**Product**
A floor-standing studio easel that displays a television or a large picture at home, in a studio or in a gallery. The user raises and lowers its shelf by hand with the load in place.

**Why**
Heavy pictures are awkward to lift and re-hang. Owners want to change the height alone, without taking the load off.

**Load and adjustment**
- Carries 50 kg, from 0.3 to 1.9 m tall and up to 50 mm thick, held at top and bottom
- Shelf no higher than 600 mm at its lowest, with at least 500 mm of travel under load
- No more than 30 N at the hand to raise 50 kg; the shelf stays put when let go
- Lean adjustable from upright to at least 14 degrees
- All adjustments without tools

**Size and safety**
- Stands within 750 mm wide by 900 mm deep on the floor
- No taller than 2.2 m when lowered
- No more than 35 kg
- Fully loaded, must not tip on a floor 10 degrees out of level, at any setting

**Environment**
- Dry rooms; moved and adjusted a few times a month
- Must not mark the load or the floor
- Mates with no other equipment; spares should be standard metric parts

**Business**
- 300 a year
- A premium product: finish and feel count for more than the last saving

**Maker**
A furniture and display workshop with woodworking, metalworking, upholstery and finishing, and outside suppliers for castings, mouldings, extrusions, plating, cut parts and standard drive components.

**Design reasoning**

**What the brief asks of the structure**

The shelf carries 500 N. At 16 degrees of lean the load also presses back with 500 × sin 16° = 138 N, half of it at its top edge. The hardest case is a 1.9 m picture, leaned fully back, with the shelf at the top.

**Decisions**

1. **An H-frame on two runners.** A three-legged easel is lighter. With front feet 650 mm apart, though, its support is only about 160 mm wide each side of centre at half depth. Two runners keep about 308 mm along the whole base. The frame hinges on the runners, and a telescopic brace on each side closes the triangle.

2. **Steel tube.** The uprights are 63.5 × 22.2 × 1.5 mm. Beech of the same depth and stiffness would be about 90 mm wide. Bending where the braces join is 138 N × 1.46 m over two uprights, about 100 Nm each, or 30 MPa. Thin tube also keeps the mass down.

3. **A lead screw lifts the shelf.** A winch with a 40 mm drum on a 112 mm crank needs 600 N × 20 / 112 = 107 N at the hand, so it would need reduction gears as well as a brake. A Tr16 × 4 screw needs 600 × 4 / (2π × 112) = 3.4 N before friction, or about 14 N at one-quarter efficiency. The 600 N includes about 100 N for the carriage. The price is 148 turns for the full 590 mm.

4. **The screw travels with the shelf and hangs in tension.** Its nut sits on the upper rail and the screw climbs through it. A crank on the screw's top would be behind the picture, so a pair of 1:1 mitre gears brings the drive to a crank at the front. One gear case carries both shafts, so frame welding cannot disturb the mesh.

5. **The nut floats.** Half a degree of tilt over the 203 mm between gear case and nut, at the top of the stroke, moves the screw 1.8 mm. Another 1 mm of welding error makes 2.8 mm. The nut carrier can move 3 mm every way. Lower down, the screw's longer free length bends instead, at a few newtons per mm with the shelf at the bottom.

6. **Widely spaced guides.** A load at mid-shelf stands 134 mm in front of the screw and tries to tip the carriage. Acetal blocks run in slots in the uprights, and an acetal gib on the upper rail runs in a central guide tube. At the top of the stroke they are still 304 mm apart: 500 × 134 / 304 = 220 N with the frame upright. At full lean a 1.9 m picture tips it the other way, with up to about 300 N. Play is 0.3 mm a side.

7. **A sliding mast.** A fixed mast for a 1.9 m picture would stand about 2.4 m high with the shelf down. The 1,461 mm mast slides up another 820 mm. At the guide's top, 69 N × 0.89 m gives about 100 MPa in its slotted section. A shoe inside the mast, drawn up by disc springs, steadies it, and a wing nut locks it.

8. **A clamp that moves on the mast.** Its lips reach round the mast's back, so a 4 mm rib holds the mast off the guide to let them pass. A wing screw presses a brass plate on the mast. Felt 1.5 mm thick covers the shelf's floor and lip, the clamp's underside, the jaw's lip and the mast's front, where the load would otherwise meet bare lacquered steel. The uprights' fronts have it too: they lie 3 mm behind the mast, where a wide picture can rub as it rises. The clamp's ends and its brass plate are cut back 2 mm to pass the mast's 24 mm strip, so the plate bears on steel at both sides and doesn't crush the felt. The plate is 9.5 mm thick: with 2,500 N on the screw, 1,250 N × 16 mm bends it to about 45 MPa, where a 6.4 mm one would reach about 130.

9. **Friction locks for the lean.** An M10 wing screw squeezes each brace's slotted outer tube against its inner bar. At 5 Nm it clamps with about 5 / (0.2 × 0.010) = 2,500 N. With friction of 0.4 at the lining and 0.15 at the steel, that holds about 1,400 N against some 400 N in the brace. The slot's ends set the limits of 0 and 16 degrees.

10. **A short base, with floor screws for extreme settings.** In the hardest case the load's centre falls 45 to 65 mm behind the rear feet, depending on its thickness, and only the easel's own weight holds it. Staying up on a 10 degree slope would need rear feet about 970 mm back, by estimate, beyond the 900 mm allowed. The frame's pivot cannot move forward either, because the upright easel has no stability to spare in front. So far the base is 785 mm, with a 7 mm hole through the toe of each front foot for a floor screw, which an owner may leave out. To stand without screws, the base must grow to the full 900 mm, the lean stop at 14 degrees and the lift at 500 mm, and the shelf's travel start lower. How much lower, and with what ballast within 35 kg, has to be worked out for 10 degrees every way and tested.

**Making 300 a year**

Moulds and dies do not pay, so everything starts as stock.

- **Runners, feet, rails, beam, uprights, guide, mast and outer braces:** tube, sawn, drilled and, where needed, slotted. Slots have round ends, and closed tubes need vents.
- **Caps, lugs, forks, shelf, jaw and covers:** laser-cut sheet in few thicknesses, folded where needed.
- **Shaft, housing, hub and collars:** turned, with each fit and its seat cut in one chucking where possible.
- **Gear case:** aluminium angle, both bores reamed in one clamping.
- **Gib, blocks and grip:** acetal, machined from bar.
- **Base, frame, carriage, clamp and braces:** TIG-welded in fixtures, brushed and lacquered in a dark tint before plastics and bushes go in.
- **Bought:** lead screw, bronze nut, mitre gears, sintered bushes, friction washers, disc springs, wing screws and other fasteners.

**Order of assembly**

1. Weld and finish the base, frame, carriage, braces, mast and clamp, the clamp with its pressure plate inside; glue on pads and felts.
2. Put the gib into the guide through its window, then fit the mast, shoe and disc springs.
3. Build the drive on the bench: nut, carrier and collars on the screw, then bushes, shims and gears in the case.
4. Set the carriage in the frame and screw the gib to the upper rail. Fit the shelf locks, then the slide blocks with shims that take up the frame's width error.
5. Bolt the drive behind the beam, then fit the carrier's shoulder screws, crank and cover. Wind the empty shelf to the top so the nut finds its place.
6. Fit the mast lock and the clamp.
7. Bolt the frame into the forks and fit the braces.

**Check against the brief**

| Target | Verdict |
|---|---|
| 50 kg | To be tested, above all the shelf and the lower brace caps; the stresses worked out above reach about 100 MPa, against a yield of 235 |
| 0.3 to 1.9 m tall | Met: about 40 to 2,210 mm |
| 50 mm thick | Met: 61 mm at the jaw |
| Shelf 600 mm or lower | Met: about 505 mm at worst |
| 500 mm travel | Met: 590 mm |
| 30 N at the hand | About 14 N; to be tested |
| Stays when let go | To be tested: the thread's angle is 5.2 degrees against a friction angle of about 5.9 at 0.1. Thrust-face friction helps, and two wing screws lock the shelf |
| 14 degrees of lean | Met: 0 to 16 degrees |
| No tools | Met for all adjustments; floor screws need a driver |
| 750 × 900 mm | Met: 649 × 785 mm |
| 2.2 m lowered | Met: 1,956 mm |
| 35 kg | Estimated at 29 to 30 kg; to be weighed |
| No tipping at 10 degrees | **Missed** when free-standing with the shelf high, or with a tall picture leaned well back; the front floor screws don't help against tipping forward |
| No marking | **Missed** on the floor where floor screws are needed. Otherwise to be tested: felt lines what the load stands and leans on, and the feet have rubber pads |
| Standard metric spares | Met for fasteners, bushes and lift nut; **missed** for lead screw and gears, which are standard types but need pin holes or machined ends, and for the acetal gib and slide blocks, which are made to drawing. Question for the buyer: will ready-machined spares from the maker do? |
| Dry rooms; moved and adjusted a few times a month | Not shown: wear of the lift nut, guides and linings has to be worked out, for a life to be agreed with the buyer. There are no castors, so moving it is a lift for two |
| Premium product | Finish and feel to be judged on a first sample; not costed |

With the shelf right up, a 1.5 m picture keeps the 10 degree margin only to about 7 degrees of lean. A 2.2 m one never has it, and is on the point of tipping on a level floor at full lean. These are estimates to be tested. Beyond such limits the easel must be screwed down. The front screws hold only against tipping back. Upright, with the shelf right up, a 1.9 m picture is also on the point of tipping forward where the floor slopes 10 degrees that way. Against that the rear feet need floor screws too, which aren't in the model yet, or the shelf must stop lower.

The lean must also be set before loading. With 5 Nm on their wing nuts the four pivots hold about 20 Nm each, enough for the empty frame with its shelf low but not for a loaded one once the brace screws are slack. Each brace needs a notched catch that the load itself holds shut, so that a slack screw can't drop the picture. It has to be worked out and tested for 800 N, in case one side takes all; the lean will then go in steps.

**Open points**

Not yet in the model that follows:

- Free-standing base and its stops: hold up release
- Brace catches: hold up release

design.py (build123d, millimetres) builds the pieces and their assembly, and ends with product, the parts list, where each made piece names the folder of its shop programs. Its other words: bodies: what moves as one, the first standing still; joins: how the copies of a body hold; joints: a tree, each at 0 in the pose drawn; stops: copies that meet at the end of a range; loops: pins that close a linkage; couples: gears, screws, belts and cables; order: each copy with the way it comes from, and how far; show: about six seconds of the product at work; carries: the load of its use; yearly: how many are made in a year; spec: the ratings, loads, sizes and flows of such a product; turn: leaves its place by turning. Part 1 of 2:

FILE: design.py
"""Steel H-frame easel with a cranked shelf, a sliding mast and two tilt braces."""
from math import acos, atan2, cos, degrees, pi, radians, sin, sqrt, tan

from build123d import *


INCH = 25.4  # tube, bar and sheet come in inch sizes
WALL = 1.5  # tube wall
THIN, SHEET, THICK, PLATE = 1.9, 2.66, 4.76, 6.35  # caps and folded brackets; shelf and jaw; beam ends and sole; plates under load
BEND_R, CORNER_R = 2.4, 3
PLAY = 0.3  # a side, on sliding members
END_PLAY = 0.5  # beside a turning piece, and between sawn or welded ones
VENT_D, PLUG_D = 5, 8  # lets the air out of a tube that is welded shut; takes a plug weld
M5_HOLE, M6_HOLE, M8_HOLE, M10_HOLE = 5.5, 6.6, 8.4, 10.5
PILOT_D = 3.3  # for 4.2 tapping screws
WASHER_6, WASHER_8, WASHER_10 = (6.4, 12, 1.6), (8.4, 16, 1.6), (10.5, 25, 4)  # ISO 7089 and DIN 7349: bore, outside, thickness
LINING_T = 2.5
LINING, NECK_LINING = (10.5, 25, LINING_T), (15, 28, LINING_T)  # friction washers; the wider one passes a bolt's square neck
PIVOT_BORE = 10.2  # on an M10 bolt

# Base
MAIN_W, MAIN_T = 2.5 * INCH, 7 / 8 * INCH  # one tube for runners, feet, uprights and lower rail
SIDE_X = 280
BASE_L, FOOT_L, FOOT_OUT = 730, 126, 17
PAD_W, PAD_L, PAD_T, PAD_R, PAD_HOLE = 57, 129, 2, 4, 10
FIXING_D, FIXING_Y = 7, 7  # right through the toe of the foot, for a 6 mm pan-head screw into the floor
RUNNER_Y = FOOT_OUT + THIN
RUNNER_L = BASE_L - 2 * RUNNER_Y
FOOT_Z, RUNNER_Z = PAD_T + MAIN_T / 2, PAD_T + 1.5 * MAIN_T
CROSS_W, CROSS_T, CROSS_L = 1.5 * INCH, 0.75 * INCH, 2 * SIDE_X - MAIN_W
CROSS_YS = (172, BASE_L - 172)
TAPPED_W = 2.25 * INCH  # a plate inside the runner takes the fork's screws and load
PIVOT_Y, PIVOT_Z = 297, 92
FORK_Z = RUNNER_Z + MAIN_T / 2
FORK_GAP, FORK_L, FORK_TOP_L, FORK_H, FORK_R = MAIN_T + 2 * LINING_T, 64, 50, 65, 5
FORK_SCREWS = (-22, 22)
HEEL_Y, EAR_H, EAR_T = 775, 20, 3.42
EAR_L = HEEL_Y - (BASE_L - FOOT_OUT)

# Frame. In its own coordinates y runs back from the uprights' fronts and z up from their feet.
LEAN = 16  # the most; the braces set it from 0
UPRIGHT_L, PIVOT_UP = 1421, 15
INNER_X = SIDE_X - MAIN_T / 2
TRACK_Y, TRACK_W, TRACK_FROM, TRACK_TO = 28, 26, 206, 1212
RAIL_Y, LOWER_RAIL_Z = 47.6, 157
RAIL_H, RAIL_T, RAIL_Z = 1.75 * INCH, 1.25 * INCH, 1219
SADDLE_W, SADDLE_WALL = 3 * INCH, 4.76  # bridges the upper rail behind the guide
HALF_RAIL_L = INNER_X - SADDLE_W / 2
SLEEVE_D, SLEEVE_WALL, SLEEVE_HOLE = 5 / 8 * INCH, 3, 16  # welded flush into the upright, so that the wing nut can't crush it
LUG_Y, LUG_Z, LUG_H, LUG_R = 92, 494, 28, 10
LUG_L = LUG_Y - MAIN_W + LUG_H / 2

# Braces. In their own coordinates z runs from the heel pin to the lug, and y points back.
BRACE_W, BRACE_WALL, BRACE_L, BRACE_GAP = 1.25 * INCH, 2.1, 482, 20  # square tube, its front milled open
BAR_W, BAR_FOOT, BAR_END = 0.75 * INCH, 274, 11
BRACE_BACK = BAR_W / 2 + BRACE_WALL
LUG_GAP = BAR_W + 2 * LINING_T
KNUCKLE_D, KNUCKLE_WALL = 0.5 * INCH, 2.1
STRAP_T, STRAP_H, STRAP_Z = 3 / 8 * INCH, 5 / 8 * INCH, 455
BRACE_LOCK_Z = 298

# Carriage
DROP, RISE = 140, 450  # stroke of the shelf
BEAM_H, BEAM_D, BEAM_WALL, BEAM_FRONT, BEAM_Z = 1.75 * INCH, 2.5 * INCH, 1.6, -22, 529
BEAM_Y, BEAM_TOP, BEAM_UNDER = BEAM_FRONT + BEAM_D / 2, BEAM_Z + BEAM_H / 2, BEAM_Z - BEAM_H / 2
TAB_W, TAB_Z = 26, 487
BLOCK_W, BLOCK_T, BLOCK_L = INCH, 27, 5 / 8 * INCH
BLOCK_PINS, BLOCK_HOLE = (-14.5, 14.5), 4.8  # each block sits on one spring pin, which is 4.6 at most when free
BLOCK_SHIM = (5, 10, 1.5)  # a pack of 0 to 3, chosen at assembly: it takes up the welded frame's error in width
BLOCK_X = SIDE_X + MAIN_T / 2 - WALL - PLAY - BLOCK_T
BEAM_L = 2 * (BLOCK_X - BLOCK_SHIM[2] - THICK)
PINCH_W, PINCH_L = 0.5 * INCH, 48  # two bars pinch the track's lips; the blocks keep them from turning
LOCK_SLEEVE_D, LOCK_SLEEVE_WALL, LOCK_SLEEVE_L, TAB_HOLE = 3 / 8 * INCH, 2.1, 9, 10  # slides in the tab, which the lock doesn't load
LOCK_X, LOCK_SCREW_L = INNER_X - PLATE - LOCK_SLEEVE_L, 25
SHELF_L, SHELF_D, SHELF_LIP, SHELF_BACK = 618, 71, 19, -4
SOLE_W, SOLE_D = 100, 51  # spreads the guide's pull over the beam
SOLE_TOP = BEAM_TOP + THICK
FELT_T, FELT_EDGE, FELT_R = 1.5, 6, 2
JAW_FELT_H, CLAMP_FELT_W, CLAMP_FELT_D = 14, 50, 22
LIP_FELT_H, MAST_FELT_W, UPRIGHT_FELT_W = 10, 24, 14
UPRIGHT_FELT_FROM = BEAM_TOP - DROP  # where the shelf is at its lowest
UPRIGHT_FELT_L = UPRIGHT_L - FELT_EDGE - UPRIGHT_FELT_FROM
RELIEF_W, RELIEF_T = MAST_FELT_W + 4, FELT_T + END_PLAY  # lets the clamp pass the mast's felt
MAST_W, MAST_T, MAST_L, MAST_FRONT, MAST_OUT = 13 / 8 * INCH, 5 / 8 * INCH, 1461, -3, 820
MAST_BACK = MAST_FRONT + MAST_T
RIB_W, RIB_T, RIB_PLUGS, RIB_PLUG_PITCH = 7 / 8 * INCH, 4, 7, 162
GUIDE_W, GUIDE_T, GUIDE_WALL, GUIDE_L = 2.5 * INCH, INCH, 2.1, 1012
GUIDE_FRONT = MAST_BACK + RIB_T
GUIDE_BACK = GUIDE_FRONT + GUIDE_T
MAST_LOCK_Z, SHOE_SPAN = 1523, 104
MAST_PIN_Z = MAST_LOCK_Z - SHOE_SPAN
SHOE_W, SHOE_T, SHOE_L, SHOE_HOLE = 7 / 8 * INCH, 3 / 8 * INCH, 170, 8.2
SHOE_Z = MAST_LOCK_Z - SHOE_SPAN / 2
TONGUE_W, TONGUE_H, MAST_SLOT_W = 12, 1, 12.4  # the shoe's tongue runs in a slot in the mast's back
MAST_SLOT = (SHOE_Z - SHOE_L / 2 - SOLE_TOP - MAST_OUT, SHOE_Z + SHOE_L / 2 - SOLE_TOP + 2)
DISC_BORE, DISC_D, DISC_T, DISC_H = 8.2, 16, 0.4, 0.6  # DIN 2093 C, 0.9 high when free; three in series press with 140 N
SPACER_L, SPACER_HOLE, STUD_L = 58, 13, 90  # brings the wing nut out to the fingers
STOP_W, STOP_T, STOP_L, STOP_Z = 0.25 * INCH, 3, 25, 15  # two cheeks guide the mast's foot on the rib, and stop the clamp
STOP_X = RIB_W / 2 + PLAY + STOP_W / 2
STOP_SCREW_Z, STOP_HEAD = MAST_L - 12, 8  # the clamp's upper stop
GIB_W, GIB_T, GIB_HEAD, GIB_NECK, GIB_SCREWS = 2 * INCH, INCH, 32, 18.4, (-19, 19)
GIB_BASE = MAIN_W - SADDLE_WALL - GUIDE_BACK - PLAY
GIB_GROOVE = GUIDE_WALL + 2 * PLAY
SLOT_W, WINDOW_W, WINDOW_L, WINDOW_R = GIB_NECK + 2 * PLAY, 40, 56, 6  # in the guide's back
WINDOW_Z = RAIL_Z - RISE - WINDOW_L / 2 - 5

# Lift
SCREW_D, LEAD = 16, 4  # Tr16 x 4
BORE, JOURNAL_D, PIN_D, PIN_L = 12, 11.97, 4, 24  # of the crank shaft
SPINDLE_BORE, SPINDLE_D = 10, 9.97  # the lead screw's ends, turned well under the thread's root of 11.1 to 11.5
BUSH_OD, BUSH_L, BUSH_FLANGE, BUSH_T = 18, 8, 24, 3  # flanged sintered bush, r7 in an H7 seat; drawn at its nominal size
SPINDLE_BUSH_OD, SPINDLE_FLANGE = 16, 22  # likewise, on the lead screw
MODULE, TEETH, FACE, BACKLASH = 2, 16, 7, 0.2  # mitre gears
GEAR_BACK, GEAR_PIN, GEAR_HUB, SHAFT_END = 30, 25, 25, 13  # from the gears' common apex, but for the hub's diameter
SHIM = (BORE, BUSH_FLANGE, 0.5)  # on each bush, chosen at assembly: behind a gear it sets the mesh, at a shoulder the float
SPINDLE_SHIM = (SPINDLE_BORE, SPINDLE_FLANGE, SHIM[2])
FLOAT = 0.1  # of each shaft; the teeth would bottom at 0.4
GEAR_SEAT = GEAR_BACK + SHIM[2] + BUSH_T
SHOULDER_SEAT = BUSH_T + SHIM[2] + FLOAT
THRUST_Z = BEAM_Z + GEAR_SEAT  # the carriage rests on a bush's flange, whose friction helps the thread to hold it
CASE_W, CASE_LEG, CASE_WALL, CASE_BORE = 60, 2.5 * INCH, 0.5 * INCH, 22  # one angle carries both shafts
CASE_FRONT, CASE_TOP = BEAM_FRONT + BEAM_D + PLATE, THRUST_Z + CASE_WALL
CASE_PAD_W, CASE_SCREWS = 80, [(x, z) for x in (-22, 22) for z in (-11, 11)]  # about the crank shaft
HOUSING_D, HOUSING_WALL, HOUSING_HOLE, HOUSING_FRONT = 15 / 16 * INCH, 3.2, 24.5, -32
HOUSING_SPIGOT, HOUSING_SPIGOT_L, HOUSING_SEAT_L = CASE_BORE + 0.05, 13, 7  # pressed into the gear case
HOUSING_L = CASE_FRONT + HOUSING_SPIGOT_L - HOUSING_FRONT
SCREW_Y, SCREW_Z = HOUSING_FRONT + HOUSING_L + GEAR_SEAT, BEAM_Z + SHAFT_END
STEADY_GAP, STEADY_H, STEADY_L, STEADY_Z, STEADY_SLOT = 26, 19, 60, 1457, 17  # guards the free top of the lead screw
NUT_D, NUT_H, NUT_FLANGE, NUT_FLANGE_T, NUT_PCD, NUT_HOLE = 28, 44, 48, 12, 38, 6  # flanged Tr16 x 4 nut as sold
NUT_SCREWS = (-NUT_PCD / 2, NUT_PCD / 2)
NUT_FLOAT = 3  # every way across the lead screw: for 1 of weld error and half a degree of tilt at the gear pad
CARRIER_L, CARRIER_W, CARRIER_T, CARRIER_HOLE = 70, 1.5 * INCH, 3 / 8 * INCH, 18
NUT_Z = RAIL_Z + CARRIER_T
FLOAT_SCREWS, FLOAT_SCREW_D, FLOAT_SCREW_L, FLOAT_WASHER = (-27, 27), 6, 10, (6.4, 17, 3)  # ISO 7379 and DIN 7349
FLOAT_HOLE = FLOAT_SCREW_D + 2 * NUT_FLOAT
NUT_PLATE_FRONT, NUT_PLATE_BACK, NUT_PLATE_R, NUT_PLATE_SLOT = GUIDE_BACK + 2, SCREW_Y + 16, 4, 32  # the slot passes the collar
COLLAR_D, COLLAR_L, COLLAR_BORE = INCH, 16, 41 / 64 * INCH
COLLAR_ZS = (RAIL_Z - RISE - COLLAR_L, NUT_Z + NUT_H + DROP)
THREAD_FROM, THREAD_TO = CASE_TOP + SHOULDER_SEAT, STEADY_Z - 8
COVER_GAP, COVER_BACK, COVER_H, COVER_SIDE = CASE_W, 116, 85, 66
COVER_FLOOR_W, COVER_FOOT_W, COVER_FOOT_L, COVER_FRONT, COVER_HOLE = 54, 64, 36, -18, 5.5
COVER_SCREW_Y, COVER_SCREW_Z, COVER_THREAD_L, FLOOR_SCREWS = 68, THRUST_Z + CASE_WALL / 2, 12, (-23, 23)

# Crank
CRANK_R, CRANK_ANGLE = 112, 1.5 * 360 / TEETH
ARM_T, ARM_FRONT, ARM_EYE, ARM_TIP, ARM_ROOT, ARM_NECK = 7.94, -122, 30, 22, 20, 11
HUB_D, HUB_L, HUB_PIN, HUB_PILOT, HUB_REAMED, SPIGOT_L = INCH, 24, 10, 11.5, 20, 19
SHAFT_D, CHAMFER = 5 / 8 * INCH, 0.5
SHAFT_FRONT = ARM_FRONT + ARM_T + HUB_L - SPIGOT_L
SHAFT_L = SCREW_Y - SHAFT_END - SHAFT_FRONT
SHAFT_SHOULDER = HOUSING_FRONT - SHOULDER_SEAT - SHAFT_FRONT
SHAFT_PINS = (SPIGOT_L - HUB_PIN, SCREW_Y - GEAR_PIN - SHAFT_FRONT)
BALL_D, BALL_AT, STEM_D, STEM_R = 45, 66, 19, 8
GRIP_BORE, GRIP_RECESS, GRIP_SCREW_L = 10.3, 17, 80  # for an ISO 7379 shoulder screw
GRIP_SEAT = GRIP_SCREW_L - END_PLAY

# Top clamp
CLAMP_W, CLAMP_D, CLAMP_WALL, CLAMP_Z = 2.25 * INCH, 15 / 8 * INCH, 3, 1660
CLAMP_Y = MAST_BACK + CLAMP_WALL - CLAMP_D / 2
CLAMP_FRONT = CLAMP_Y - CLAMP_D / 2
CLAMP_SLOT, CLAMP_SCREW_UP, CLAMP_HOLE = 25, 34, 12.5
JAW_L, JAW_D, JAW_LIP, JAW_UP = 136, 38, 23, 5
PRESSURE_W, PRESSURE_T, PRESSURE_H = CLAMP_W - 2 * (CLAMP_WALL + END_PLAY), 3 / 8 * INCH, 15 / 8 * INCH
CLAMP_H = PRESSURE_H + 2 * END_PLAY
WELD_NUT_AF, WELD_NUT_H, WELD_NUT_PILOT = 17, 8, 1.15  # DIN 929

# DIN 315 and 316 wings by thread: span, height, boss, nose, boss height, wing thickness
WINGS = {5: (26, 13, 11, 9, 6.5, 2.8), 8: (39, 20, 16, 12.5, 10, 3.7), 10: (51, 25, 20, 16, 12, 4.4)}
# ISO 7380 heads by thread: diameter, height, key
BUTTONS = {5: (9.5, 2.75, 3), 6: (10.5, 3.3, 4), 8: (14, 4.4, 5)}
# ISO 8678 M10: length, threaded length, head diameter and height, depth of the square neck
BOLT_L, BOLT_THREAD, BOLT_HEAD, BOLT_K, BOLT_NECK = 50, 26, 22, 5, 4

UP, DOWN = (Align.CENTER, Align.CENTER, Align.MIN), (Align.CENTER, Align.CENTER, Align.MAX)
ON_BASE = (Align.CENTER, Align.MIN)


def frame_at(lean):
    return Location((0, PIVOT_Y, PIVOT_Z), (-lean, 0, 0)) * Pos(0, -MAIN_W / 2, -PIVOT_UP)


def brace_at(lean):
    """From the heel pin to the lug."""
    return (frame_at(lean) * Pos(0, LUG_Y, LUG_Z)).position - Vector(0, HEEL_Y, RUNNER_Z)


BRACE_SPAN = brace_at(LEAN).length
BRACE_OUT = brace_at(0).length - BRACE_SPAN
BRACE_SLOT = [BRACE_LOCK_Z - KNUCKLE_D / 2 - THIN + end for end in (-5, BRACE_OUT + 5)]  # for an M10 screw
BAR_L = round(BRACE_SPAN) + BAR_END - BAR_FOOT


# Stock shapes, along z from 0

def tube(w, h, length, wall=WALL):
    with BuildPart() as part:
        with BuildSketch():
            RectangleRounded(w, h, 2 * wall)
            RectangleRounded(w - 2 * wall, h - 2 * wall, wall, mode=Mode.SUBTRACT)
        extrude(amount=length)
    return part.part


def ring(bore, outside, length):
    with BuildPart() as part:
        Cylinder(outside / 2, length, align=UP)
        Hole(bore / 2)
    return part.part


def channel(w, h, length, wall):
    with BuildPart() as part:
        with BuildSketch():
            Rectangle(w, h, align=ON_BASE)
            with Locations((0, wall)):
                Rectangle(w - 2 * wall, h, align=ON_BASE, mode=Mode.SUBTRACT)
        extrude(amount=length)
    return part.part


def plate(w, h, r, thickness):
    with BuildPart() as part:
        with BuildSketch():
            RectangleRounded(w, h, r)
        extrude(amount=thickness)
    return part.part


def slot(start, end, width):
    with BuildSketch() as sketch:
        with Locations((0, (start + end) / 2)):
            SlotOverall(end - start, width, rotation=90)
    return sketch.sketch


def folded_u(gap, height, length, t):
    """Its back lies on y = 0, and its legs point to +y."""
    with BuildPart() as part:
        with BuildSketch() as section:
            Rectangle(gap + 2 * t, height, align=ON_BASE)
            fillet(section.vertices().group_by(Axis.Y)[0], BEND_R + t)
            with Locations((0, t)):
                RectangleRounded(gap, 2 * height, BEND_R, align=ON_BASE, mode=Mode.SUBTRACT)
        extrude(amount=length)
    return part.part


def folded_l(depth, lip, length, t):
    """The floor runs from y = 0 to -depth on z = 0, where the lip stands up; it is centred on x."""
    with BuildPart() as part:
        with BuildSketch(Plane.YZ) as section:
            Rectangle(depth, lip, align=(Align.MAX, Align.MIN))
            fillet(section.vertices().sort_by_distance((-depth, 0))[0], BEND_R + t)
            with Locations((t - depth, t)):
                RectangleRounded(2 * depth, 2 * lip, BEND_R, align=Align.MIN, mode=Mode.SUBTRACT)
        extrude(amount=length / 2, both=True)
    return part.part


def lipped(depth, lip, length):
    """A folded L whose four corners are rounded."""
    with BuildPart() as part:
        add(folded_l(depth, lip, length, SHEET))
        fillet(part.edges().filter_by(Axis.Y).group_by(Axis.Z)[-1] + part.edges().filter_by(Axis.Z).group_by(Axis.Y)[-1], CORNER_R)
    return part.part


def across_x(x, y, z):
    return Location((x, y, z), (0, 90, 0))


def across_y(x, y, z):
    return Location((x, y, z), (-90, 0, 0))


# Base

def make_runner():
    with BuildPart() as runner:
        add(tube(MAIN_W, MAIN_T, RUNNER_L))
        with Locations(*[across_y(0, -MAIN_T / 2, PIVOT_Y - RUNNER_Y + y) for y in FORK_SCREWS]):
            Hole(M6_HOLE / 2, 2 * WALL)
        with Locations(across_y(0, -MAIN_T / 2, PIVOT_Y - RUNNER_Y)):
            Hole(PLUG_D / 2, 2 * WALL)  # for a plug weld
    return runner.part


def make_tapped_plate():
    with BuildPart() as tapped:
        Box(TAPPED_W, PLATE, FORK_L)
        with Locations(*[across_y(0, 0, z) for z in FORK_SCREWS]):
            Hole(3)  # M6
    return tapped.part


def make_foot():
    """In front the hole lies clear of the runner, and the floor is marked and screwed through it; at the rear it is a vent."""
    with BuildPart() as foot:
        add(tube(MAIN_W, MAIN_T, FOOT_L))
        with Locations(across_y(0, 0, FIXING_Y)):
            Hole(FIXING_D / 2)
    return foot.part


def make_tube_cap():
    return plate(MAIN_W, MAIN_T, 2 * WALL, THIN)


def make_cross_tube():
    with BuildPart() as cross:
        add(tube(CROSS_T, CROSS_W, CROSS_L))
        with Locations(across_x(CROSS_T / 2, 0, CROSS_L / 2)):
            Hole(VENT_D / 2, 2 * WALL)
    return cross.part


def make_floor_pad():
    with BuildPart() as pad:
        with BuildSketch():
            RectangleRounded(PAD_W, PAD_L, PAD_R)
            with Locations((0, FIXING_Y - FOOT_L / 2)):
                Circle(PAD_HOLE / 2, mode=Mode.SUBTRACT)
        extrude(amount=PAD_T)
    return pad.part


def make_heel_ear():
    with BuildPart() as ear:
        with BuildSketch():
            Rectangle(EAR_H, EAR_L, align=(Align.CENTER, Align.MAX))
            Circle(EAR_H / 2)
        extrude(amount=EAR_T)
        Hole(M8_HOLE / 2)
    return ear.part


def make_fork():
    with BuildPart() as fork:
        with BuildSketch(Plane.YZ) as ear:
            shoulder = BEND_R + THIN
            Polygon((0, -FORK_L / 2), (shoulder, -FORK_L / 2), (FORK_H, -FORK_TOP_L / 2),
                    (FORK_H, FORK_TOP_L / 2), (shoulder, FORK_L / 2), (0, FORK_L / 2), align=None)
            fillet(ear.vertices().group_by(Axis.X)[-1], FORK_R)
        extrude(amount=FORK_GAP, both=True)
        add(Pos(0, 0, -FORK_L / 2) * folded_u(FORK_GAP, FORK_H, FORK_L, THIN), mode=Mode.INTERSECT)
        with Locations((0, PIVOT_Z - FORK_Z)):
            Box(2 * FORK_GAP, M10_HOLE, M10_HOLE, mode=Mode.SUBTRACT)  # for the bolt's square neck
        with Locations(*[across_y(0, 0, z) for z in FORK_SCREWS]):
            Hole(M6_HOLE / 2)
    return fork.part


# Frame

def upright(side):
    with BuildPart() as post:
        add(tube(MAIN_T, MAIN_W, UPRIGHT_L))
        with BuildSketch(Plane.YZ):  # track for the slide block, in the inner face
            with Locations((TRACK_Y - MAIN_W / 2, 0)):
                add(slot(TRACK_FROM, TRACK_TO, TRACK_W))
        extrude(amount=-side * MAIN_T, mode=Mode.SUBTRACT)
        with Locations(across_x(0, 0, PIVOT_UP)):
            Hole(SLEEVE_HOLE / 2)
        with Locations(*[across_x(0, RAIL_Y - MAIN_W / 2, z) for z in (LOWER_RAIL_Z, RAIL_Z + RAIL_H / 2)]):
            Hole(VENT_D / 2)
    return post.part


def make_left_upright():
    return upright(-1)


def make_right_upright():
    return upright(1)

def make_upright_felt():
    return plate(UPRIGHT_FELT_W, UPRIGHT_FELT_L, FELT_R, FELT_T)


def make_fork_sleeve():
    return ring(PIVOT_BORE, SLEEVE_D, MAIN_T)


def make_lower_rail():
    return tube(MAIN_W, MAIN_T, 2 * INNER_X)


def make_half_rail():
    return tube(RAIL_H, RAIL_T, HALF_RAIL_L, GUIDE_WALL)


def make_saddle():
    with BuildPart() as saddle:
        add(channel(SADDLE_W, RAIL_T, RAIL_H, SADDLE_WALL))
        with Locations(*[across_y(x, 0, RAIL_H / 2) for x in GIB_SCREWS]):
            Hole(M6_HOLE / 2)
    return saddle.part


def make_nut_plate():
    """The lead screw enters its slot from behind, and the nut's carrier lies on it."""
    with BuildPart() as nut_plate:
        with BuildSketch():
            with Locations((0, NUT_PLATE_FRONT - SCREW_Y)):
                RectangleRounded(SADDLE_W, NUT_PLATE_BACK - NUT_PLATE_FRONT, NUT_PLATE_R, align=ON_BASE)
            add(slot(-NUT_PLATE_SLOT / 2, NUT_FLANGE, NUT_PLATE_SLOT), mode=Mode.SUBTRACT)
        extrude(amount=PLATE)
        with Locations(*[(x, 0) for x in FLOAT_SCREWS]):
            Hole(FLOAT_HOLE / 2)
    return nut_plate.part

def make_nut_carrier():
    """It floats, greased, on the nut plate; two shoulder screws, loose in the plate, keep it from turning and from lifting off."""
    with BuildPart() as carrier:
        Box(CARRIER_L, CARRIER_W, CARRIER_T, align=UP)
        Hole(CARRIER_HOLE / 2)
        with Locations(*[(x, 0) for x in NUT_SCREWS + FLOAT_SCREWS]):
            Hole(2.5)  # M5
    return carrier.part


def make_gib():
    """Its head runs inside the guide and holds the top of the carriage to the frame."""
    with BuildPart() as gib:
        with BuildSketch():
            Rectangle(GIB_W, GIB_BASE, align=ON_BASE)
            Rectangle(GIB_NECK, GIB_T, align=ON_BASE)
            with Locations((0, GIB_BASE + GIB_GROOVE)):
                Rectangle(GIB_HEAD, GIB_T - GIB_BASE - GIB_GROOVE, align=ON_BASE)
        extrude(amount=RAIL_H)
        with Locations(*[across_y(x, 0, RAIL_H / 2) for x in GIB_SCREWS]):
            Hole(3, GIB_BASE)  # M6
    return gib.part


def make_lug():
    with BuildPart() as lug:
        add(Pos(0, 0, -LUG_H / 2) * folded_u(LUG_GAP, LUG_L, LUG_H, THIN))
        fillet(lug.edges().filter_by(Axis.X).group_by(Axis.Y)[-1], LUG_R)
        with Locations((0, LUG_Y - MAIN_W)):
            Box(2 * LUG_GAP, M10_HOLE, M10_HOLE, mode=Mode.SUBTRACT)  # for the bolt's square neck
    return lug.part


# Braces

def make_outer_brace():
    with BuildPart() as brace:
        add(tube(BRACE_W, BRACE_W, BRACE_L, BRACE_WALL))
        with Locations((0, -BRACE_W / 2)):
            Box(BRACE_GAP, BRACE_W, BRACE_L, align=UP, mode=Mode.SUBTRACT)
        with BuildSketch(Plane.XZ):  # the ends of this slot limit the lean
            add(slot(*BRACE_SLOT, M10_HOLE))
        extrude(amount=-BRACE_W, mode=Mode.SUBTRACT)
    return brace.part


def make_brace_cap():
    """The upper one guides the inner brace, and the lower one carries the knuckle."""
    with BuildPart() as cap:
        with BuildSketch():
            RectangleRounded(BRACE_W, BRACE_W, 2 * BRACE_WALL)
            with Locations((0, -THIN)):
                Rectangle(BRACE_GAP, BRACE_W, mode=Mode.SUBTRACT)
        extrude(amount=THIN)
    return cap.part


def make_knuckle():
    return ring(KNUCKLE_D - 2 * KNUCKLE_WALL, KNUCKLE_D, BRACE_W)


def make_strap():
    with BuildPart() as strap:
        Box(STRAP_H, STRAP_T, BRACE_GAP, align=UP)
    return strap.part


def make_inner_brace():
    """Its origin is the eye."""
    with BuildPart() as bar:
        with Locations((0, 0, BAR_END)):
            Box(BAR_W, BAR_W, BAR_L, align=DOWN)
        with Locations(across_x(0, 0, 0)):
            Hole(PIVOT_BORE / 2)
        with Locations(across_y(0, 0, BRACE_LOCK_Z - BRACE_SPAN)):
            Hole(5)  # M10
    return bar.part


# Carriage

def make_beam():
    with BuildPart() as beam:
        add(tube(BEAM_H, BEAM_D, BEAM_L, BEAM_WALL))
        with Locations(across_y(0, 0, BEAM_L / 2)):
            Hole(HOUSING_HOLE / 2)
        with Locations(*[across_x(BEAM_H / 2, -BEAM_Y, BEAM_L / 2 + x) for x in FLOOR_SCREWS]):
            Hole(PILOT_D / 2, 2 * WALL)
    return beam.part


def make_beam_end():
    with BuildPart() as end:
        with BuildSketch():
            RectangleRounded(BEAM_H, BEAM_D, 2 * BEAM_WALL)
            with Locations((BEAM_Z - TAB_Z - TAB_W / 2, TRACK_Y - BEAM_Y)):
                SlotCenterToCenter(BEAM_Z - TAB_Z, TAB_W)
        extrude(amount=THICK)
        with Locations((BEAM_Z - TAB_Z, TRACK_Y - BEAM_Y)):
            Hole(TAB_HOLE / 2)
            with Locations(*[(z, 0) for z in BLOCK_PINS]):
                Hole(PIN_D / 2)
    return end.part


def make_slide_block():
    """It runs between the track's lips, and the upright's far wall guides it sideways."""
    with BuildPart() as block:
        Box(BLOCK_L, BLOCK_W, BLOCK_T, align=UP)
        Hole(BLOCK_HOLE / 2)
    return block.part


def pinch_bar(hole):
    with BuildPart() as bar:
        Box(PINCH_W, PINCH_L, PLATE, align=UP)
        Hole(hole / 2)
    return bar.part


def make_block_plate():
    """The wing screw presses it on the outside of the track's lips."""
    return pinch_bar(M5_HOLE)


def make_track_nut():
    """It goes in through the track and is turned across it; the wing screw draws it against the inside of the lips."""
    return pinch_bar(5)  # M5


def make_lock_sleeve():
    return ring(LOCK_SLEEVE_D - 2 * LOCK_SLEEVE_WALL, LOCK_SLEEVE_D, LOCK_SLEEVE_L)


def make_shelf():
    return lipped(SHELF_D, SHELF_LIP, SHELF_L)


def make_shelf_felt():
    return plate(SHELF_L - 2 * FELT_EDGE, SHELF_D - 2 * FELT_EDGE, FELT_R, FELT_T)


def make_lip_felt():
    return plate(SHELF_L - 2 * FELT_EDGE, LIP_FELT_H, FELT_R, FELT_T)


def make_sole_plate():
    return plate(SOLE_W, SOLE_D, CORNER_R, THICK)


def make_guide():
    with BuildPart() as guide:
        add(tube(GUIDE_W, GUIDE_T, GUIDE_L, GUIDE_WALL))
        with BuildSketch(Plane.XZ):  # slot for the gib, with a window to put it in
            with Locations((0, (WINDOW_Z + MAST_PIN_Z) / 2 - SOLE_TOP)):
                SlotCenterToCenter(MAST_PIN_Z - WINDOW_Z, SLOT_W, rotation=90)
            with Locations((0, WINDOW_Z - SOLE_TOP)):
                RectangleRounded(WINDOW_W, WINDOW_L, WINDOW_R)
            with Locations((0, MAST_LOCK_Z - SOLE_TOP)):
                Circle(SPACER_HOLE / 2)
        extrude(amount=-GUIDE_T, mode=Mode.SUBTRACT)
        with Locations(*[across_y(0, 0, z - SOLE_TOP) for z in (MAST_PIN_Z, MAST_LOCK_Z)]):
            Hole(SHOE_HOLE / 2)
    return guide.part


def make_guide_cap():
    return plate(GUIDE_W, GUIDE_T, 2 * GUIDE_WALL, THIN)


def make_rib():
    """It stands the mast off the guide, so that the clamp's lips pass; plug welds alone hold it, and leave its edges clean."""
    with BuildPart() as rib:
        Box(RIB_W, RIB_T, GUIDE_L, align=UP)
        with Locations(*[across_y(0, 0, z - SOLE_TOP) for z in (MAST_PIN_Z, MAST_LOCK_Z)]):
            Hole(SHOE_HOLE / 2)
        with Locations(across_y(0, 0, GUIDE_L / 2)), GridLocations(0, RIB_PLUG_PITCH, 1, RIB_PLUGS):
            Hole(PLUG_D / 2)
    return rib.part


def make_gear_pad():
    """Welded behind the beam, it takes the screws of the gear case."""
    with BuildPart() as pad:
        add(plate(CASE_PAD_W, BEAM_H, CORNER_R, PLATE))
        Hole(HOUSING_HOLE / 2)
        with Locations(*CASE_SCREWS):
            Hole(3)  # M6
    return pad.part


def make_gear_case():
    """From its corner, x runs back to the lead screw and y down to the crank shaft."""
    with BuildPart() as case:
        with BuildSketch():
            Rectangle(CASE_LEG, CASE_WALL, align=Align.MIN)
            Rectangle(CASE_WALL, CASE_LEG, align=Align.MIN)
        extrude(amount=CASE_W / 2, both=True)
        with Locations(across_y(SCREW_Y - CASE_FRONT, 0, 0)):
            Hole(SPINDLE_BUSH_OD / 2)
        with Locations(across_x(0, CASE_TOP - BEAM_Z, 0)):
            Hole(CASE_BORE / 2)
            with Locations(*CASE_SCREWS):
                Hole(M6_HOLE / 2)
        with Locations(*[Location((COVER_SCREW_Y - CASE_FRONT, CASE_TOP - COVER_SCREW_Z, side * CASE_W / 2), (90 - 90 * side, 0, 0))
                         for side in (-1, 1)]):
            Hole(3, COVER_THREAD_L)  # M6
            Hole(2.5, COVER_THREAD_L + 2)
    return case.part


def make_steady():
    """It stands clear of the lead screw, which the gear case and the nut alone guide."""
    with BuildPart() as steady:
        add(folded_u(STEADY_GAP, STEADY_H, STEADY_L, THIN))
        with BuildSketch(Plane.XZ):
            add(slot(SCREW_Y - GUIDE_BACK - STEADY_SLOT / 2, 2 * STEADY_L, STEADY_SLOT))
        extrude(amount=-THIN, mode=Mode.SUBTRACT)
    return steady.part


def make_shaft_housing():
    with BuildPart() as housing:
        Cylinder(HOUSING_SPIGOT / 2, HOUSING_L, align=UP)
        chamfer(housing.edges().group_by(Axis.Z)[-1], CHAMFER)
        Cylinder(HOUSING_D / 2, HOUSING_L - HOUSING_SPIGOT_L, align=UP)
        Hole(HOUSING_D / 2 - HOUSING_WALL)
        with Locations(Rot(180, 0, 0), Pos(0, 0, HOUSING_L)):
            Hole(BUSH_OD / 2, HOUSING_SEAT_L)
    return housing.part


def make_gear_cover():
    """Its origin lies in its back, level with the underside of the beam."""
    with BuildPart() as cover:
        with Locations(Location((0, 0, BEND_R), (0, 0, 180))):
            add(folded_u(COVER_GAP, COVER_SIDE, COVER_H - BEND_R, THIN))
        with Locations(Location((0, COVER_FRONT - COVER_BACK, -THIN), (0, 0, 180))):
            add(folded_l(COVER_BACK - COVER_FRONT, COVER_H + THIN, COVER_FLOOR_W, THIN))
        with BuildSketch():
            with Locations((0, -COVER_BACK)):
                Rectangle(COVER_FOOT_W, COVER_FOOT_L)
        extrude(amount=-THIN)
        with Locations(*[(x, -COVER_BACK) for x in FLOOR_SCREWS]):
            Hole(COVER_HOLE / 2)
        with Locations(across_x(0, COVER_SCREW_Y - COVER_BACK, COVER_SCREW_Z - BEAM_UNDER)):
            Hole(M6_HOLE / 2)
    return cover.part


def make_stop_collar():
    with BuildPart() as collar:
        add(ring(COLLAR_BORE, COLLAR_D, COLLAR_L))
        chamfer(collar.edges().filter_by(GeomType.CIRCLE).group_by(SortBy.RADIUS)[-1], CHAMFER)
        with Locations(across_x(0, 0, COLLAR_L / 2)):
            Hole(PIN_D / 2)
    return collar.part


# Crank

def make_crank_shaft():
    with BuildPart() as shaft:
        Cylinder(JOURNAL_D / 2, SHAFT_L, align=UP)
        chamfer(shaft.edges().filter_by(GeomType.CIRCLE), CHAMFER)
        with Locations((0, 0, SPIGOT_L)):
            Cylinder(SHAFT_D / 2, SHAFT_SHOULDER - SPIGOT_L, align=UP)
        with Locations(*[across_x(0, 0, z) for z in SHAFT_PINS]):
            Hole(PIN_D / 2)
    return shaft.part


def make_crank_hub():
    with BuildPart() as hub:
        add(ring(HUB_PILOT, HUB_D, HUB_L))
        chamfer(hub.edges().filter_by(GeomType.CIRCLE).group_by(SortBy.RADIUS)[-1], CHAMFER)
        with Locations((0, 0, HUB_L)):
            Hole(BORE / 2, HUB_REAMED)
        with Locations(across_x(0, 0, HUB_L - HUB_PIN)):
            Hole(PIN_D / 2)
    return hub.part


def make_crank_arm():
    with BuildPart() as arm:
        with BuildSketch() as outline:
            Polygon((0, -ARM_ROOT / 2), (CRANK_R, -ARM_NECK / 2), (CRANK_R, ARM_NECK / 2), (0, ARM_ROOT / 2), align=None)
            Circle(ARM_EYE / 2)
            with Locations((CRANK_R, 0)):
                Circle(ARM_TIP / 2)
            fillet(outline.vertices().filter_by(lambda v: abs(v.Y) > 1), ARM_NECK)
        extrude(amount=ARM_T)
        with Locations((CRANK_R, 0)):
            Hole(4)  # M8
    return arm.part


def make_grip():
    with BuildPart() as grip:
        Cylinder(STEM_D / 2, BALL_AT, align=UP)
        with Locations((0, 0, BALL_AT)):
            Sphere(BALL_D / 2)
        fillet(grip.edges().filter_by(GeomType.CIRCLE).filter_by(lambda e: e.is_closed).sort_by(Axis.Z)[1], STEM_R)
        Hole(GRIP_BORE / 2)
        with Locations((0, 0, GRIP_SEAT)):
            Cylinder(GRIP_RECESS / 2, BALL_D, align=UP, mode=Mode.SUBTRACT)
    return grip.part


# Mast and clamp

def make_mast():
    with BuildPart() as mast:
        add(tube(MAST_W, MAST_T, MAST_L))
        with BuildSketch(Plane.XZ):  # slot for the shoe's tongue
            add(slot(*MAST_SLOT, MAST_SLOT_W))
        extrude(amount=-MAST_T, mode=Mode.SUBTRACT)
        with Locations(across_y(STOP_X, MAST_T / 2, STOP_SCREW_Z)):
            Hole(PILOT_D / 2, 2 * WALL)
    return mast.part


def make_mast_cap():
    return plate(MAST_W, MAST_T, 2 * WALL, THIN)


def make_mast_felt():
    return plate(MAST_FELT_W, MAST_L - 2 * FELT_EDGE, FELT_R, FELT_T)


def make_mast_stop():
    with BuildPart() as stop:
        Box(STOP_W, STOP_T, STOP_L, align=UP)
    return stop.part


def make_mast_shoe():
    """It lies inside the mast; disc springs always draw it against the mast's back, and the wing nut locks it there."""
    with BuildPart() as shoe:
        with Locations((0, TONGUE_H - SHOE_T)):
            Box(SHOE_W, SHOE_T - TONGUE_H, SHOE_L, align=(*ON_BASE, Align.CENTER))
        with BuildSketch(Plane.XZ):
            SlotOverall(SHOE_L, TONGUE_W, rotation=90)
        extrude(amount=-TONGUE_H)
        with Locations(across_y(0, 0, SHOE_SPAN / 2)):
            Hole(4)  # M8
        with Locations(across_y(0, 0, -SHOE_SPAN / 2)):
            Hole(3)  # M6
    return shoe.part


def make_lock_spacer():
    return ring(KNUCKLE_D - 2 * KNUCKLE_WALL, KNUCKLE_D, SPACER_L)


def make_clamp_body():
    with BuildPart() as body:
        add(tube(CLAMP_W, CLAMP_D, CLAMP_H, CLAMP_WALL))
        with Locations((0, CLAMP_D / 2)):
            Box(CLAMP_SLOT, CLAMP_D, CLAMP_H, align=UP, mode=Mode.SUBTRACT)  # passes the rib
        with Locations(across_y(0, -CLAMP_D / 2, CLAMP_SCREW_UP)):
            Hole(CLAMP_HOLE / 2, 2 * CLAMP_WALL)
    return body.part


def make_clamp_end():
    with BuildPart() as end:
        add(plate(CLAMP_W, CLAMP_D, 2 * CLAMP_WALL, THIN))
        with BuildSketch():
            with Locations((0, MAST_FRONT - CLAMP_Y - 2 * PLAY)):
                Rectangle(MAST_W + 2 * PLAY, CLAMP_D, align=ON_BASE)
            with Locations((0, MAST_FRONT - CLAMP_Y - 2 * PLAY - RELIEF_T)):
                Rectangle(RELIEF_W, CLAMP_D, align=ON_BASE)
        extrude(amount=THIN, mode=Mode.SUBTRACT)
    return end.part


def make_jaw():
    return lipped(JAW_D, JAW_LIP, JAW_L)


def make_jaw_felt():
    return plate(JAW_L - 2 * FELT_EDGE, JAW_FELT_H, FELT_R, FELT_T)


def make_clamp_felt():
    return plate(CLAMP_FELT_W, CLAMP_FELT_D, FELT_R, FELT_T)


def make_pressure_plate():
    """Captive between the clamp's ends; it carries the wing screw's force out to the mast's side walls."""
    with BuildPart() as pad:
        Box(PRESSURE_W, PRESSURE_T, PRESSURE_H, align=UP)
        with Locations((0, PRESSURE_T / 2)):
            Box(RELIEF_W, 2 * RELIEF_T, PRESSURE_H, align=UP, mode=Mode.SUBTRACT)
    return pad.part

# Bought parts

def make_lead_screw():
    with BuildPart() as screw:
        Cylinder(SPINDLE_D / 2, STEADY_Z + 5 - SCREW_Z, align=UP)
        chamfer(screw.edges().filter_by(GeomType.CIRCLE), CHAMFER)
        with Locations((0, 0, THREAD_FROM - SCREW_Z)):
            Cylinder(SCREW_D / 2, THREAD_TO - THREAD_FROM, align=UP)  # the thread, at its major diameter
        with Locations(across_x(0, 0, GEAR_PIN - SHAFT_END), *[across_x(0, 0, z + COLLAR_L / 2 - SCREW_Z) for z in COLLAR_ZS]):
            Hole(PIN_D / 2)
    return screw.part


def make_lift_nut():
    with BuildPart() as nut:
        Cylinder(NUT_D / 2, NUT_H, align=UP)
        Cylinder(NUT_FLANGE / 2, NUT_FLANGE_T, align=UP)
        Hole(SCREW_D / 2)  # the thread, at its major diameter
        with PolarLocations(NUT_PCD / 2, 6):
            Hole(NUT_HOLE / 2)
    return nut.part


def make_mitre_gear(bore):
    """Its origin is the apex of the pitch cone."""
    cone = MODULE * TEETH / sqrt(2)
    toe = 1 - FACE / cone
    root, base, tip = cone - 1.25 * MODULE, cone * cos(radians(20)), cone + MODULE

    def on_back_cone(r, size=1):
        return size * r / sqrt(2), size * (2 * cone - r) / sqrt(2)

    def flank(r, side, size):
        angle = acos(min(1, base / r))
        half = (pi * MODULE / 2 + BACKLASH / 2) / (2 * cone) + tan(angle) - angle - tan(radians(20)) + radians(20)
        return size * (r * cos(half) - cone), size * side * r * sin(half)

    with BuildPart() as gap:
        for size in (0.5, 1.2):
            with BuildSketch(Plane(Vector(1, 0, 1).normalized() * cone * size, x_dir=(1, 0, -1), z_dir=(1, 0, 1))):
                left, right = ([flank(r, side, size) for r in (root, base, cone + MODULE / 4, tip + 0.4)] for side in (-1, 1))
                with BuildLine():
                    Polyline(left[1], left[0], right[0], right[1])
                    ThreePointArc(right[1:])
                    Line(right[3], left[3])
                    ThreePointArc(left[:0:-1])
                make_face()
        loft(ruled=True)
    with BuildPart() as gear:
        with BuildSketch(Plane.XZ):
            Polygon((bore / 2, on_back_cone(root, toe)[1]), on_back_cone(root, toe), on_back_cone(tip, toe), on_back_cone(tip),
                    on_back_cone(GEAR_HUB / sqrt(2)), (GEAR_HUB / 2, GEAR_BACK), (bore / 2, GEAR_BACK), align=None)
        revolve()
        with PolarLocations(0, TEETH):
            add(gap.part, mode=Mode.SUBTRACT)
        with Locations(across_x(0, 0, GEAR_PIN)):
            Hole(PIN_D / 2)
    return gear.part


def make_bush(bore, outside, flange):
    with BuildPart() as bush:
        Cylinder(flange / 2, BUSH_T, align=UP)
        Cylinder(outside / 2, BUSH_L - BUSH_T, align=DOWN)
        Hole(bore / 2)
        rims = bush.edges().filter_by(GeomType.CIRCLE).group_by(Axis.Z)
        chamfer(rims[0] + rims[-1], 0.4)
    return bush.part

def make_spring_pin():
    with BuildPart() as pin:
        Cylinder(PIN_D / 2, PIN_L, align=DOWN)  # sold oversize, and drawn as sprung shut in its hole
        chamfer(pin.edges().filter_by(GeomType.CIRCLE), 0.75, 0.4)
        Hole(PIN_D / 2 - 0.8)
        with Locations((0, -PIN_D / 2)):
            Box(0.48, PIN_D, PIN_L, align=DOWN, mode=Mode.SUBTRACT)
    return pin.part


def make_disc_spring():
    with BuildPart() as disc:
        with BuildSketch(Plane.XZ):
            Polygon((DISC_BORE / 2, DISC_H - DISC_T), (DISC_D / 2, 0), (DISC_D / 2, DISC_T), (DISC_BORE / 2, DISC_H), align=None)
        revolve()
    return disc.part


def shank(d, length):
    with BuildPart() as part:
        Cylinder(d / 2, length, align=DOWN)
        chamfer(part.edges().group_by(Axis.Z)[0], 0.6)
    return part.part


def wings(d):
    span, high, boss, nose, deep, thick = WINGS[d]
    with BuildPart() as part:
        for side in (-1, 1):
            with BuildSketch(Plane.XZ):
                with Locations((side * (span / 2 - 0.3 * high), 0.7 * high)):
                    Circle(0.3 * high)
                with Locations((side * 0.38 * nose, deep / 2)):
                    Circle(0.36 * deep)
                make_hull()
            extrude(amount=thick / 2, both=True)
        fillet(part.edges().group_by(Axis.Y)[0] + part.edges().group_by(Axis.Y)[-1], 0.3 * thick)
        Cone(boss / 2, nose / 2, deep, align=UP)
    return part.part


def make_wing_nut(d):
    with BuildPart() as nut:
        add(wings(d))
        Hole(d / 2)
    return nut.part


def make_wing_screw(d, length):
    with BuildPart() as screw:
        add([wings(d), shank(d, length)])
    return screw.part


def make_button_screw(d, length):
    head, high, key = BUTTONS[d]
    with BuildPart() as screw:
        with BuildSketch(Plane.XZ):
            with BuildLine():
                Polyline((0.62 * key, high), (0, high), (0, 0), (head / 2, 0), (head / 2, 0.15 * high))
                RadiusArc((0.62 * key, high), (head / 2, 0.15 * high), 0.55 * head)
            make_face()
        revolve()
        add(shank(d, length))
        with BuildSketch(Plane.XY.offset(high)):
            RegularPolygon(key / 2, 6, major_radius=False)
        extrude(amount=-0.6 * high, mode=Mode.SUBTRACT)
    return screw.part


def make_pivot_bolt():
    with BuildPart() as bolt:
        with BuildSketch(Plane.XZ):
            with BuildLine():
                TangentArc((0, BOLT_K), (BOLT_HEAD / 2, 0), tangent=(1, 0))
                Polyline((BOLT_HEAD / 2, 0), (0, 0), (0, BOLT_K))
            make_face()
        revolve()
        Box(10, 10, BOLT_NECK, align=DOWN)
        add(shank(10, BOLT_L))
    return bolt.part


def make_shoulder_screw(d, length, thread, thread_l, head, high, key):
    with BuildPart() as screw:
        Cylinder(d / 2, length, align=UP)
        with Locations((0, 0, length)):
            Cylinder(head / 2, high, align=UP)
        chamfer(screw.edges().group_by(Axis.Z)[-1], 0.6)
        add(shank(thread, thread_l))
        with BuildSketch(Plane.XY.offset(length + high)):
            RegularPolygon(key / 2, 6, major_radius=False)
        extrude(amount=-0.6 * high, mode=Mode.SUBTRACT)
    return screw.part


def make_tapping_screw():
    with BuildPart() as screw:
        Cylinder(STOP_HEAD / 2, 3.4, align=UP)
        fillet(screw.edges().group_by(Axis.Z)[-1], 1.5)
        Cylinder(2.1, 6.1, align=DOWN)
        with Locations((0, 0, -6.1)):
            Cone(0.4, 2.1, 3.4, align=DOWN)
        with Locations((0, 0, 3.4)), PolarLocations(0, 2, angular_range=180):
            Box(4.4, 0.9, 2, align=DOWN, mode=Mode.SUBTRACT)
    return screw.part


def make_hexagon_nut(d, flats, high, collar=0):
    with BuildPart() as nut:
        with BuildSketch():
            RegularPolygon(flats / 2, 6, major_radius=False)
        extrude(amount=high)
        if collar:
            Cone(flats / 2, flats / 2 - 1.3, high + collar, align=UP)
        Hole(d / 2)
    return nut.part


def make_weld_nut():
    with BuildPart() as nut:
        add(make_hexagon_nut(10, WELD_NUT_AF, WELD_NUT_H))
        Cylinder(CLAMP_HOLE / 2 - 0.05, WELD_NUT_PILOT, align=DOWN)
        Hole(5)
    return nut.part


# Places

SIDES = (-1, 1)
FRAME = frame_at(LEAN)
BRACES = [Location((side * SIDE_X, HEEL_Y, RUNNER_Z), (degrees(atan2(-brace_at(LEAN).Y, brace_at(LEAN).Z)), 0, 0)) for side in SIDES]
FEET = [(side * SIDE_X, y) for side in SIDES for y in (THIN, BASE_L - THIN - FOOT_L)]
FORK_HOLES = [(side * SIDE_X, PIVOT_Y + y) for side in SIDES for y in FORK_SCREWS]
APEX = FRAME * Pos(0, SCREW_Y, BEAM_Z)
CRANK = FRAME * across_y(0, 0, BEAM_Z) * Rot(0, 0, 90 - CRANK_ANGLE)  # z points back along the shaft, x along the arm
GRIP = CRANK * Location((CRANK_R, 0, ARM_FRONT), (180, 0, 0))
CLAMP = FRAME * Pos(0, CLAMP_Y, CLAMP_Z)
CLAMP_SCREW = FRAME * Location((0, 0, CLAMP_Z + CLAMP_SCREW_UP), (90, 0, 0))  # z points forward
MAST_LOCK = FRAME * across_y(0, 0, MAST_LOCK_Z)
MAST_PIN = FRAME * across_y(0, 0, MAST_PIN_Z)
BRACE_LOCKS = [brace * across_y(0, BRACE_BACK, BRACE_LOCK_Z) for brace in BRACES]
BRACE_FEET = [brace * Pos(0, BRACE_BACK - BRACE_W / 2, KNUCKLE_D / 2 + THIN) for brace in BRACES]
SHOE_BACK = MAST_BACK - WALL
DISCS = MAST_PIN * Pos(0, 0, GUIDE_FRONT + GUIDE_WALL + WASHER_8[2])
SPACER_END = GUIDE_FRONT + GUIDE_WALL + SPACER_L


def outward(side, x, y, z):
    """A place on either side of the easel, with z pointing outward."""
    return Location((side * x, y, z), (0, 90 * side, 0))


# The outer faces of both forks and both lugs, with their widths and the way their wing nuts stand
PIVOTS = [(outward(side, SIDE_X + FORK_GAP / 2 + THIN, PIVOT_Y, PIVOT_Z), FORK_GAP + 2 * THIN, turn) for side, turn in zip(SIDES, (55, 105))]
PIVOTS += [(FRAME * outward(side, SIDE_X + LUG_GAP / 2 + THIN, LUG_Y, LUG_Z), LUG_GAP + 2 * THIN, turn) for side, turn in zip(SIDES, (80, 15))]
HEEL_X = BRACE_W / 2 + END_PLAY
BLOCKS = [FRAME * outward(side, BLOCK_X, TRACK_Y, TAB_Z + z) for side in SIDES for z in BLOCK_PINS]
LIPS = [FRAME * outward(side, INNER_X, TRACK_Y, TAB_Z) for side in SIDES]
TABS = [FRAME * outward(-side, -BEAM_L / 2, TRACK_Y, TAB_Z) for side in SIDES]  # their inner faces, with z pointing inward
# The screws of the gear case, then those of the gib
LONG_SCREWS = [FRAME * across_y(x, CASE_FRONT + CASE_WALL, BEAM_Z + z) for x, z in CASE_SCREWS]
LONG_SCREWS += [FRAME * across_y(x, MAIN_W, RAIL_Z + RAIL_H / 2) for x in GIB_SCREWS]

if __name__ == "__main__":
    runner, foot, cap, cross_tube, floor_pad = make_runner(), make_foot(), make_tube_cap(), make_cross_tube(), make_floor_pad()
    ear, fork, half_rail, lug, upright_felt = make_heel_ear(), make_fork(), make_half_rail(), make_lug(), make_upright_felt()
    fork_sleeve, tapped_plate, pivot_bolt = make_fork_sleeve(), make_tapped_plate(), make_pivot_bolt()
    outer, knuckle, strap, inner = make_outer_brace(), make_knuckle(), make_strap(), make_inner_brace()
    beam_end, block, collar, clamp_end = make_beam_end(), make_slide_block(), make_stop_collar(), make_clamp_end()
    brace_cap, block_plate, mast_stop, disc = make_brace_cap(), make_block_plate(), make_mast_stop(), make_disc_spring()
    track_nut, lock_sleeve, pin, tapping = make_track_nut(), make_lock_sleeve(), make_spring_pin(), make_tapping_screw()
    bush, spindle_bush = make_bush(BORE, BUSH_OD, BUSH_FLANGE), make_bush(SPINDLE_BORE, SPINDLE_BUSH_OD, SPINDLE_FLANGE)
    float_screw = make_shoulder_screw(FLOAT_SCREW_D, FLOAT_SCREW_L, 5, 9.5, 10, 4.5, 3)
    screw, long_screw, heel_bolt, nut_screw = (make_button_screw(*size) for size in ((6, 10), (6, 20), (8, 50), (5, 20)))
    wing_nut, brace_screw, block_screw = make_wing_nut(10), make_wing_screw(10, 25), make_wing_screw(5, LOCK_SCREW_L)
    washer_6, washer_8, washer_10, shim = (ring(*size) for size in (WASHER_6, WASHER_8, WASHER_10, SHIM))
    spindle_shim, block_shim, float_washer = (ring(*size) for size in (SPINDLE_SHIM, BLOCK_SHIM, FLOAT_WASHER))
    lining, neck_lining = ring(*LINING), ring(*NECK_LINING)
    lock_nut = make_hexagon_nut(8, 13, 6.8, 2.4)
    assembly = Compound(children=[
        *[across_y(side * SIDE_X, RUNNER_Y, RUNNER_Z) * runner for side in SIDES],  # Runner
        *[across_y(x, y, FOOT_Z) * foot for x, y in FEET],  # Foot
        *[across_y(side * SIDE_X, RUNNER_Y + end, RUNNER_Z) * cap for side in SIDES for end in (-THIN, RUNNER_L)],  # Tube cap
        *[across_y(x, y + end, FOOT_Z) * cap for x, y in FEET for end in (-THIN, FOOT_L)],  # Tube cap
        *[across_x(-CROSS_L / 2, y, RUNNER_Z) * cross_tube for y in CROSS_YS],  # Cross tube
        *[Pos(x, y + FOOT_L / 2) * floor_pad for x, y in FEET],  # Floor pad
        *[across_x(side * SIDE_X + x, HEEL_Y, RUNNER_Z) * ear for side in SIDES for x in (-HEEL_X - EAR_T, HEEL_X)],  # Heel ear
        *[across_y(side * SIDE_X, PIVOT_Y, FORK_Z - WALL - PLATE / 2) * tapped_plate for side in SIDES],  # Tapped plate
        *[Location((side * SIDE_X, PIVOT_Y, FORK_Z), (90, 0, 0)) * fork for side in SIDES],  # Fork
        *[Pos(x, y, FORK_Z + THIN) * screw for x, y in FORK_HOLES],  # Screw

        FRAME * Pos(-SIDE_X, MAIN_W / 2) * make_left_upright(),  # Left upright-1
        FRAME * Pos(SIDE_X, MAIN_W / 2) * make_right_upright(),  # Right upright-1
        *[FRAME * Location((side * SIDE_X, MAIN_W / 2, UPRIGHT_L), (0, 0, 90)) * cap for side in SIDES],  # Tube cap
        *[FRAME * Location((side * SIDE_X, 0, UPRIGHT_FELT_FROM + UPRIGHT_FELT_L / 2), (90, 0, 0)) * upright_felt for side in SIDES],  # Upright felt
        FRAME * across_x(-INNER_X, RAIL_Y, LOWER_RAIL_Z) * make_lower_rail(),  # Lower rail-1
        *[FRAME * outward(side, SADDLE_W / 2, MAIN_W - RAIL_T / 2, RAIL_Z + RAIL_H / 2) * half_rail for side in SIDES],  # Half rail
        FRAME * Location((0, MAIN_W, RAIL_Z), (0, 0, 180)) * make_saddle(),  # Saddle-1
        FRAME * Pos(0, SCREW_Y, RAIL_Z - PLATE) * make_nut_plate(),  # Nut plate-1
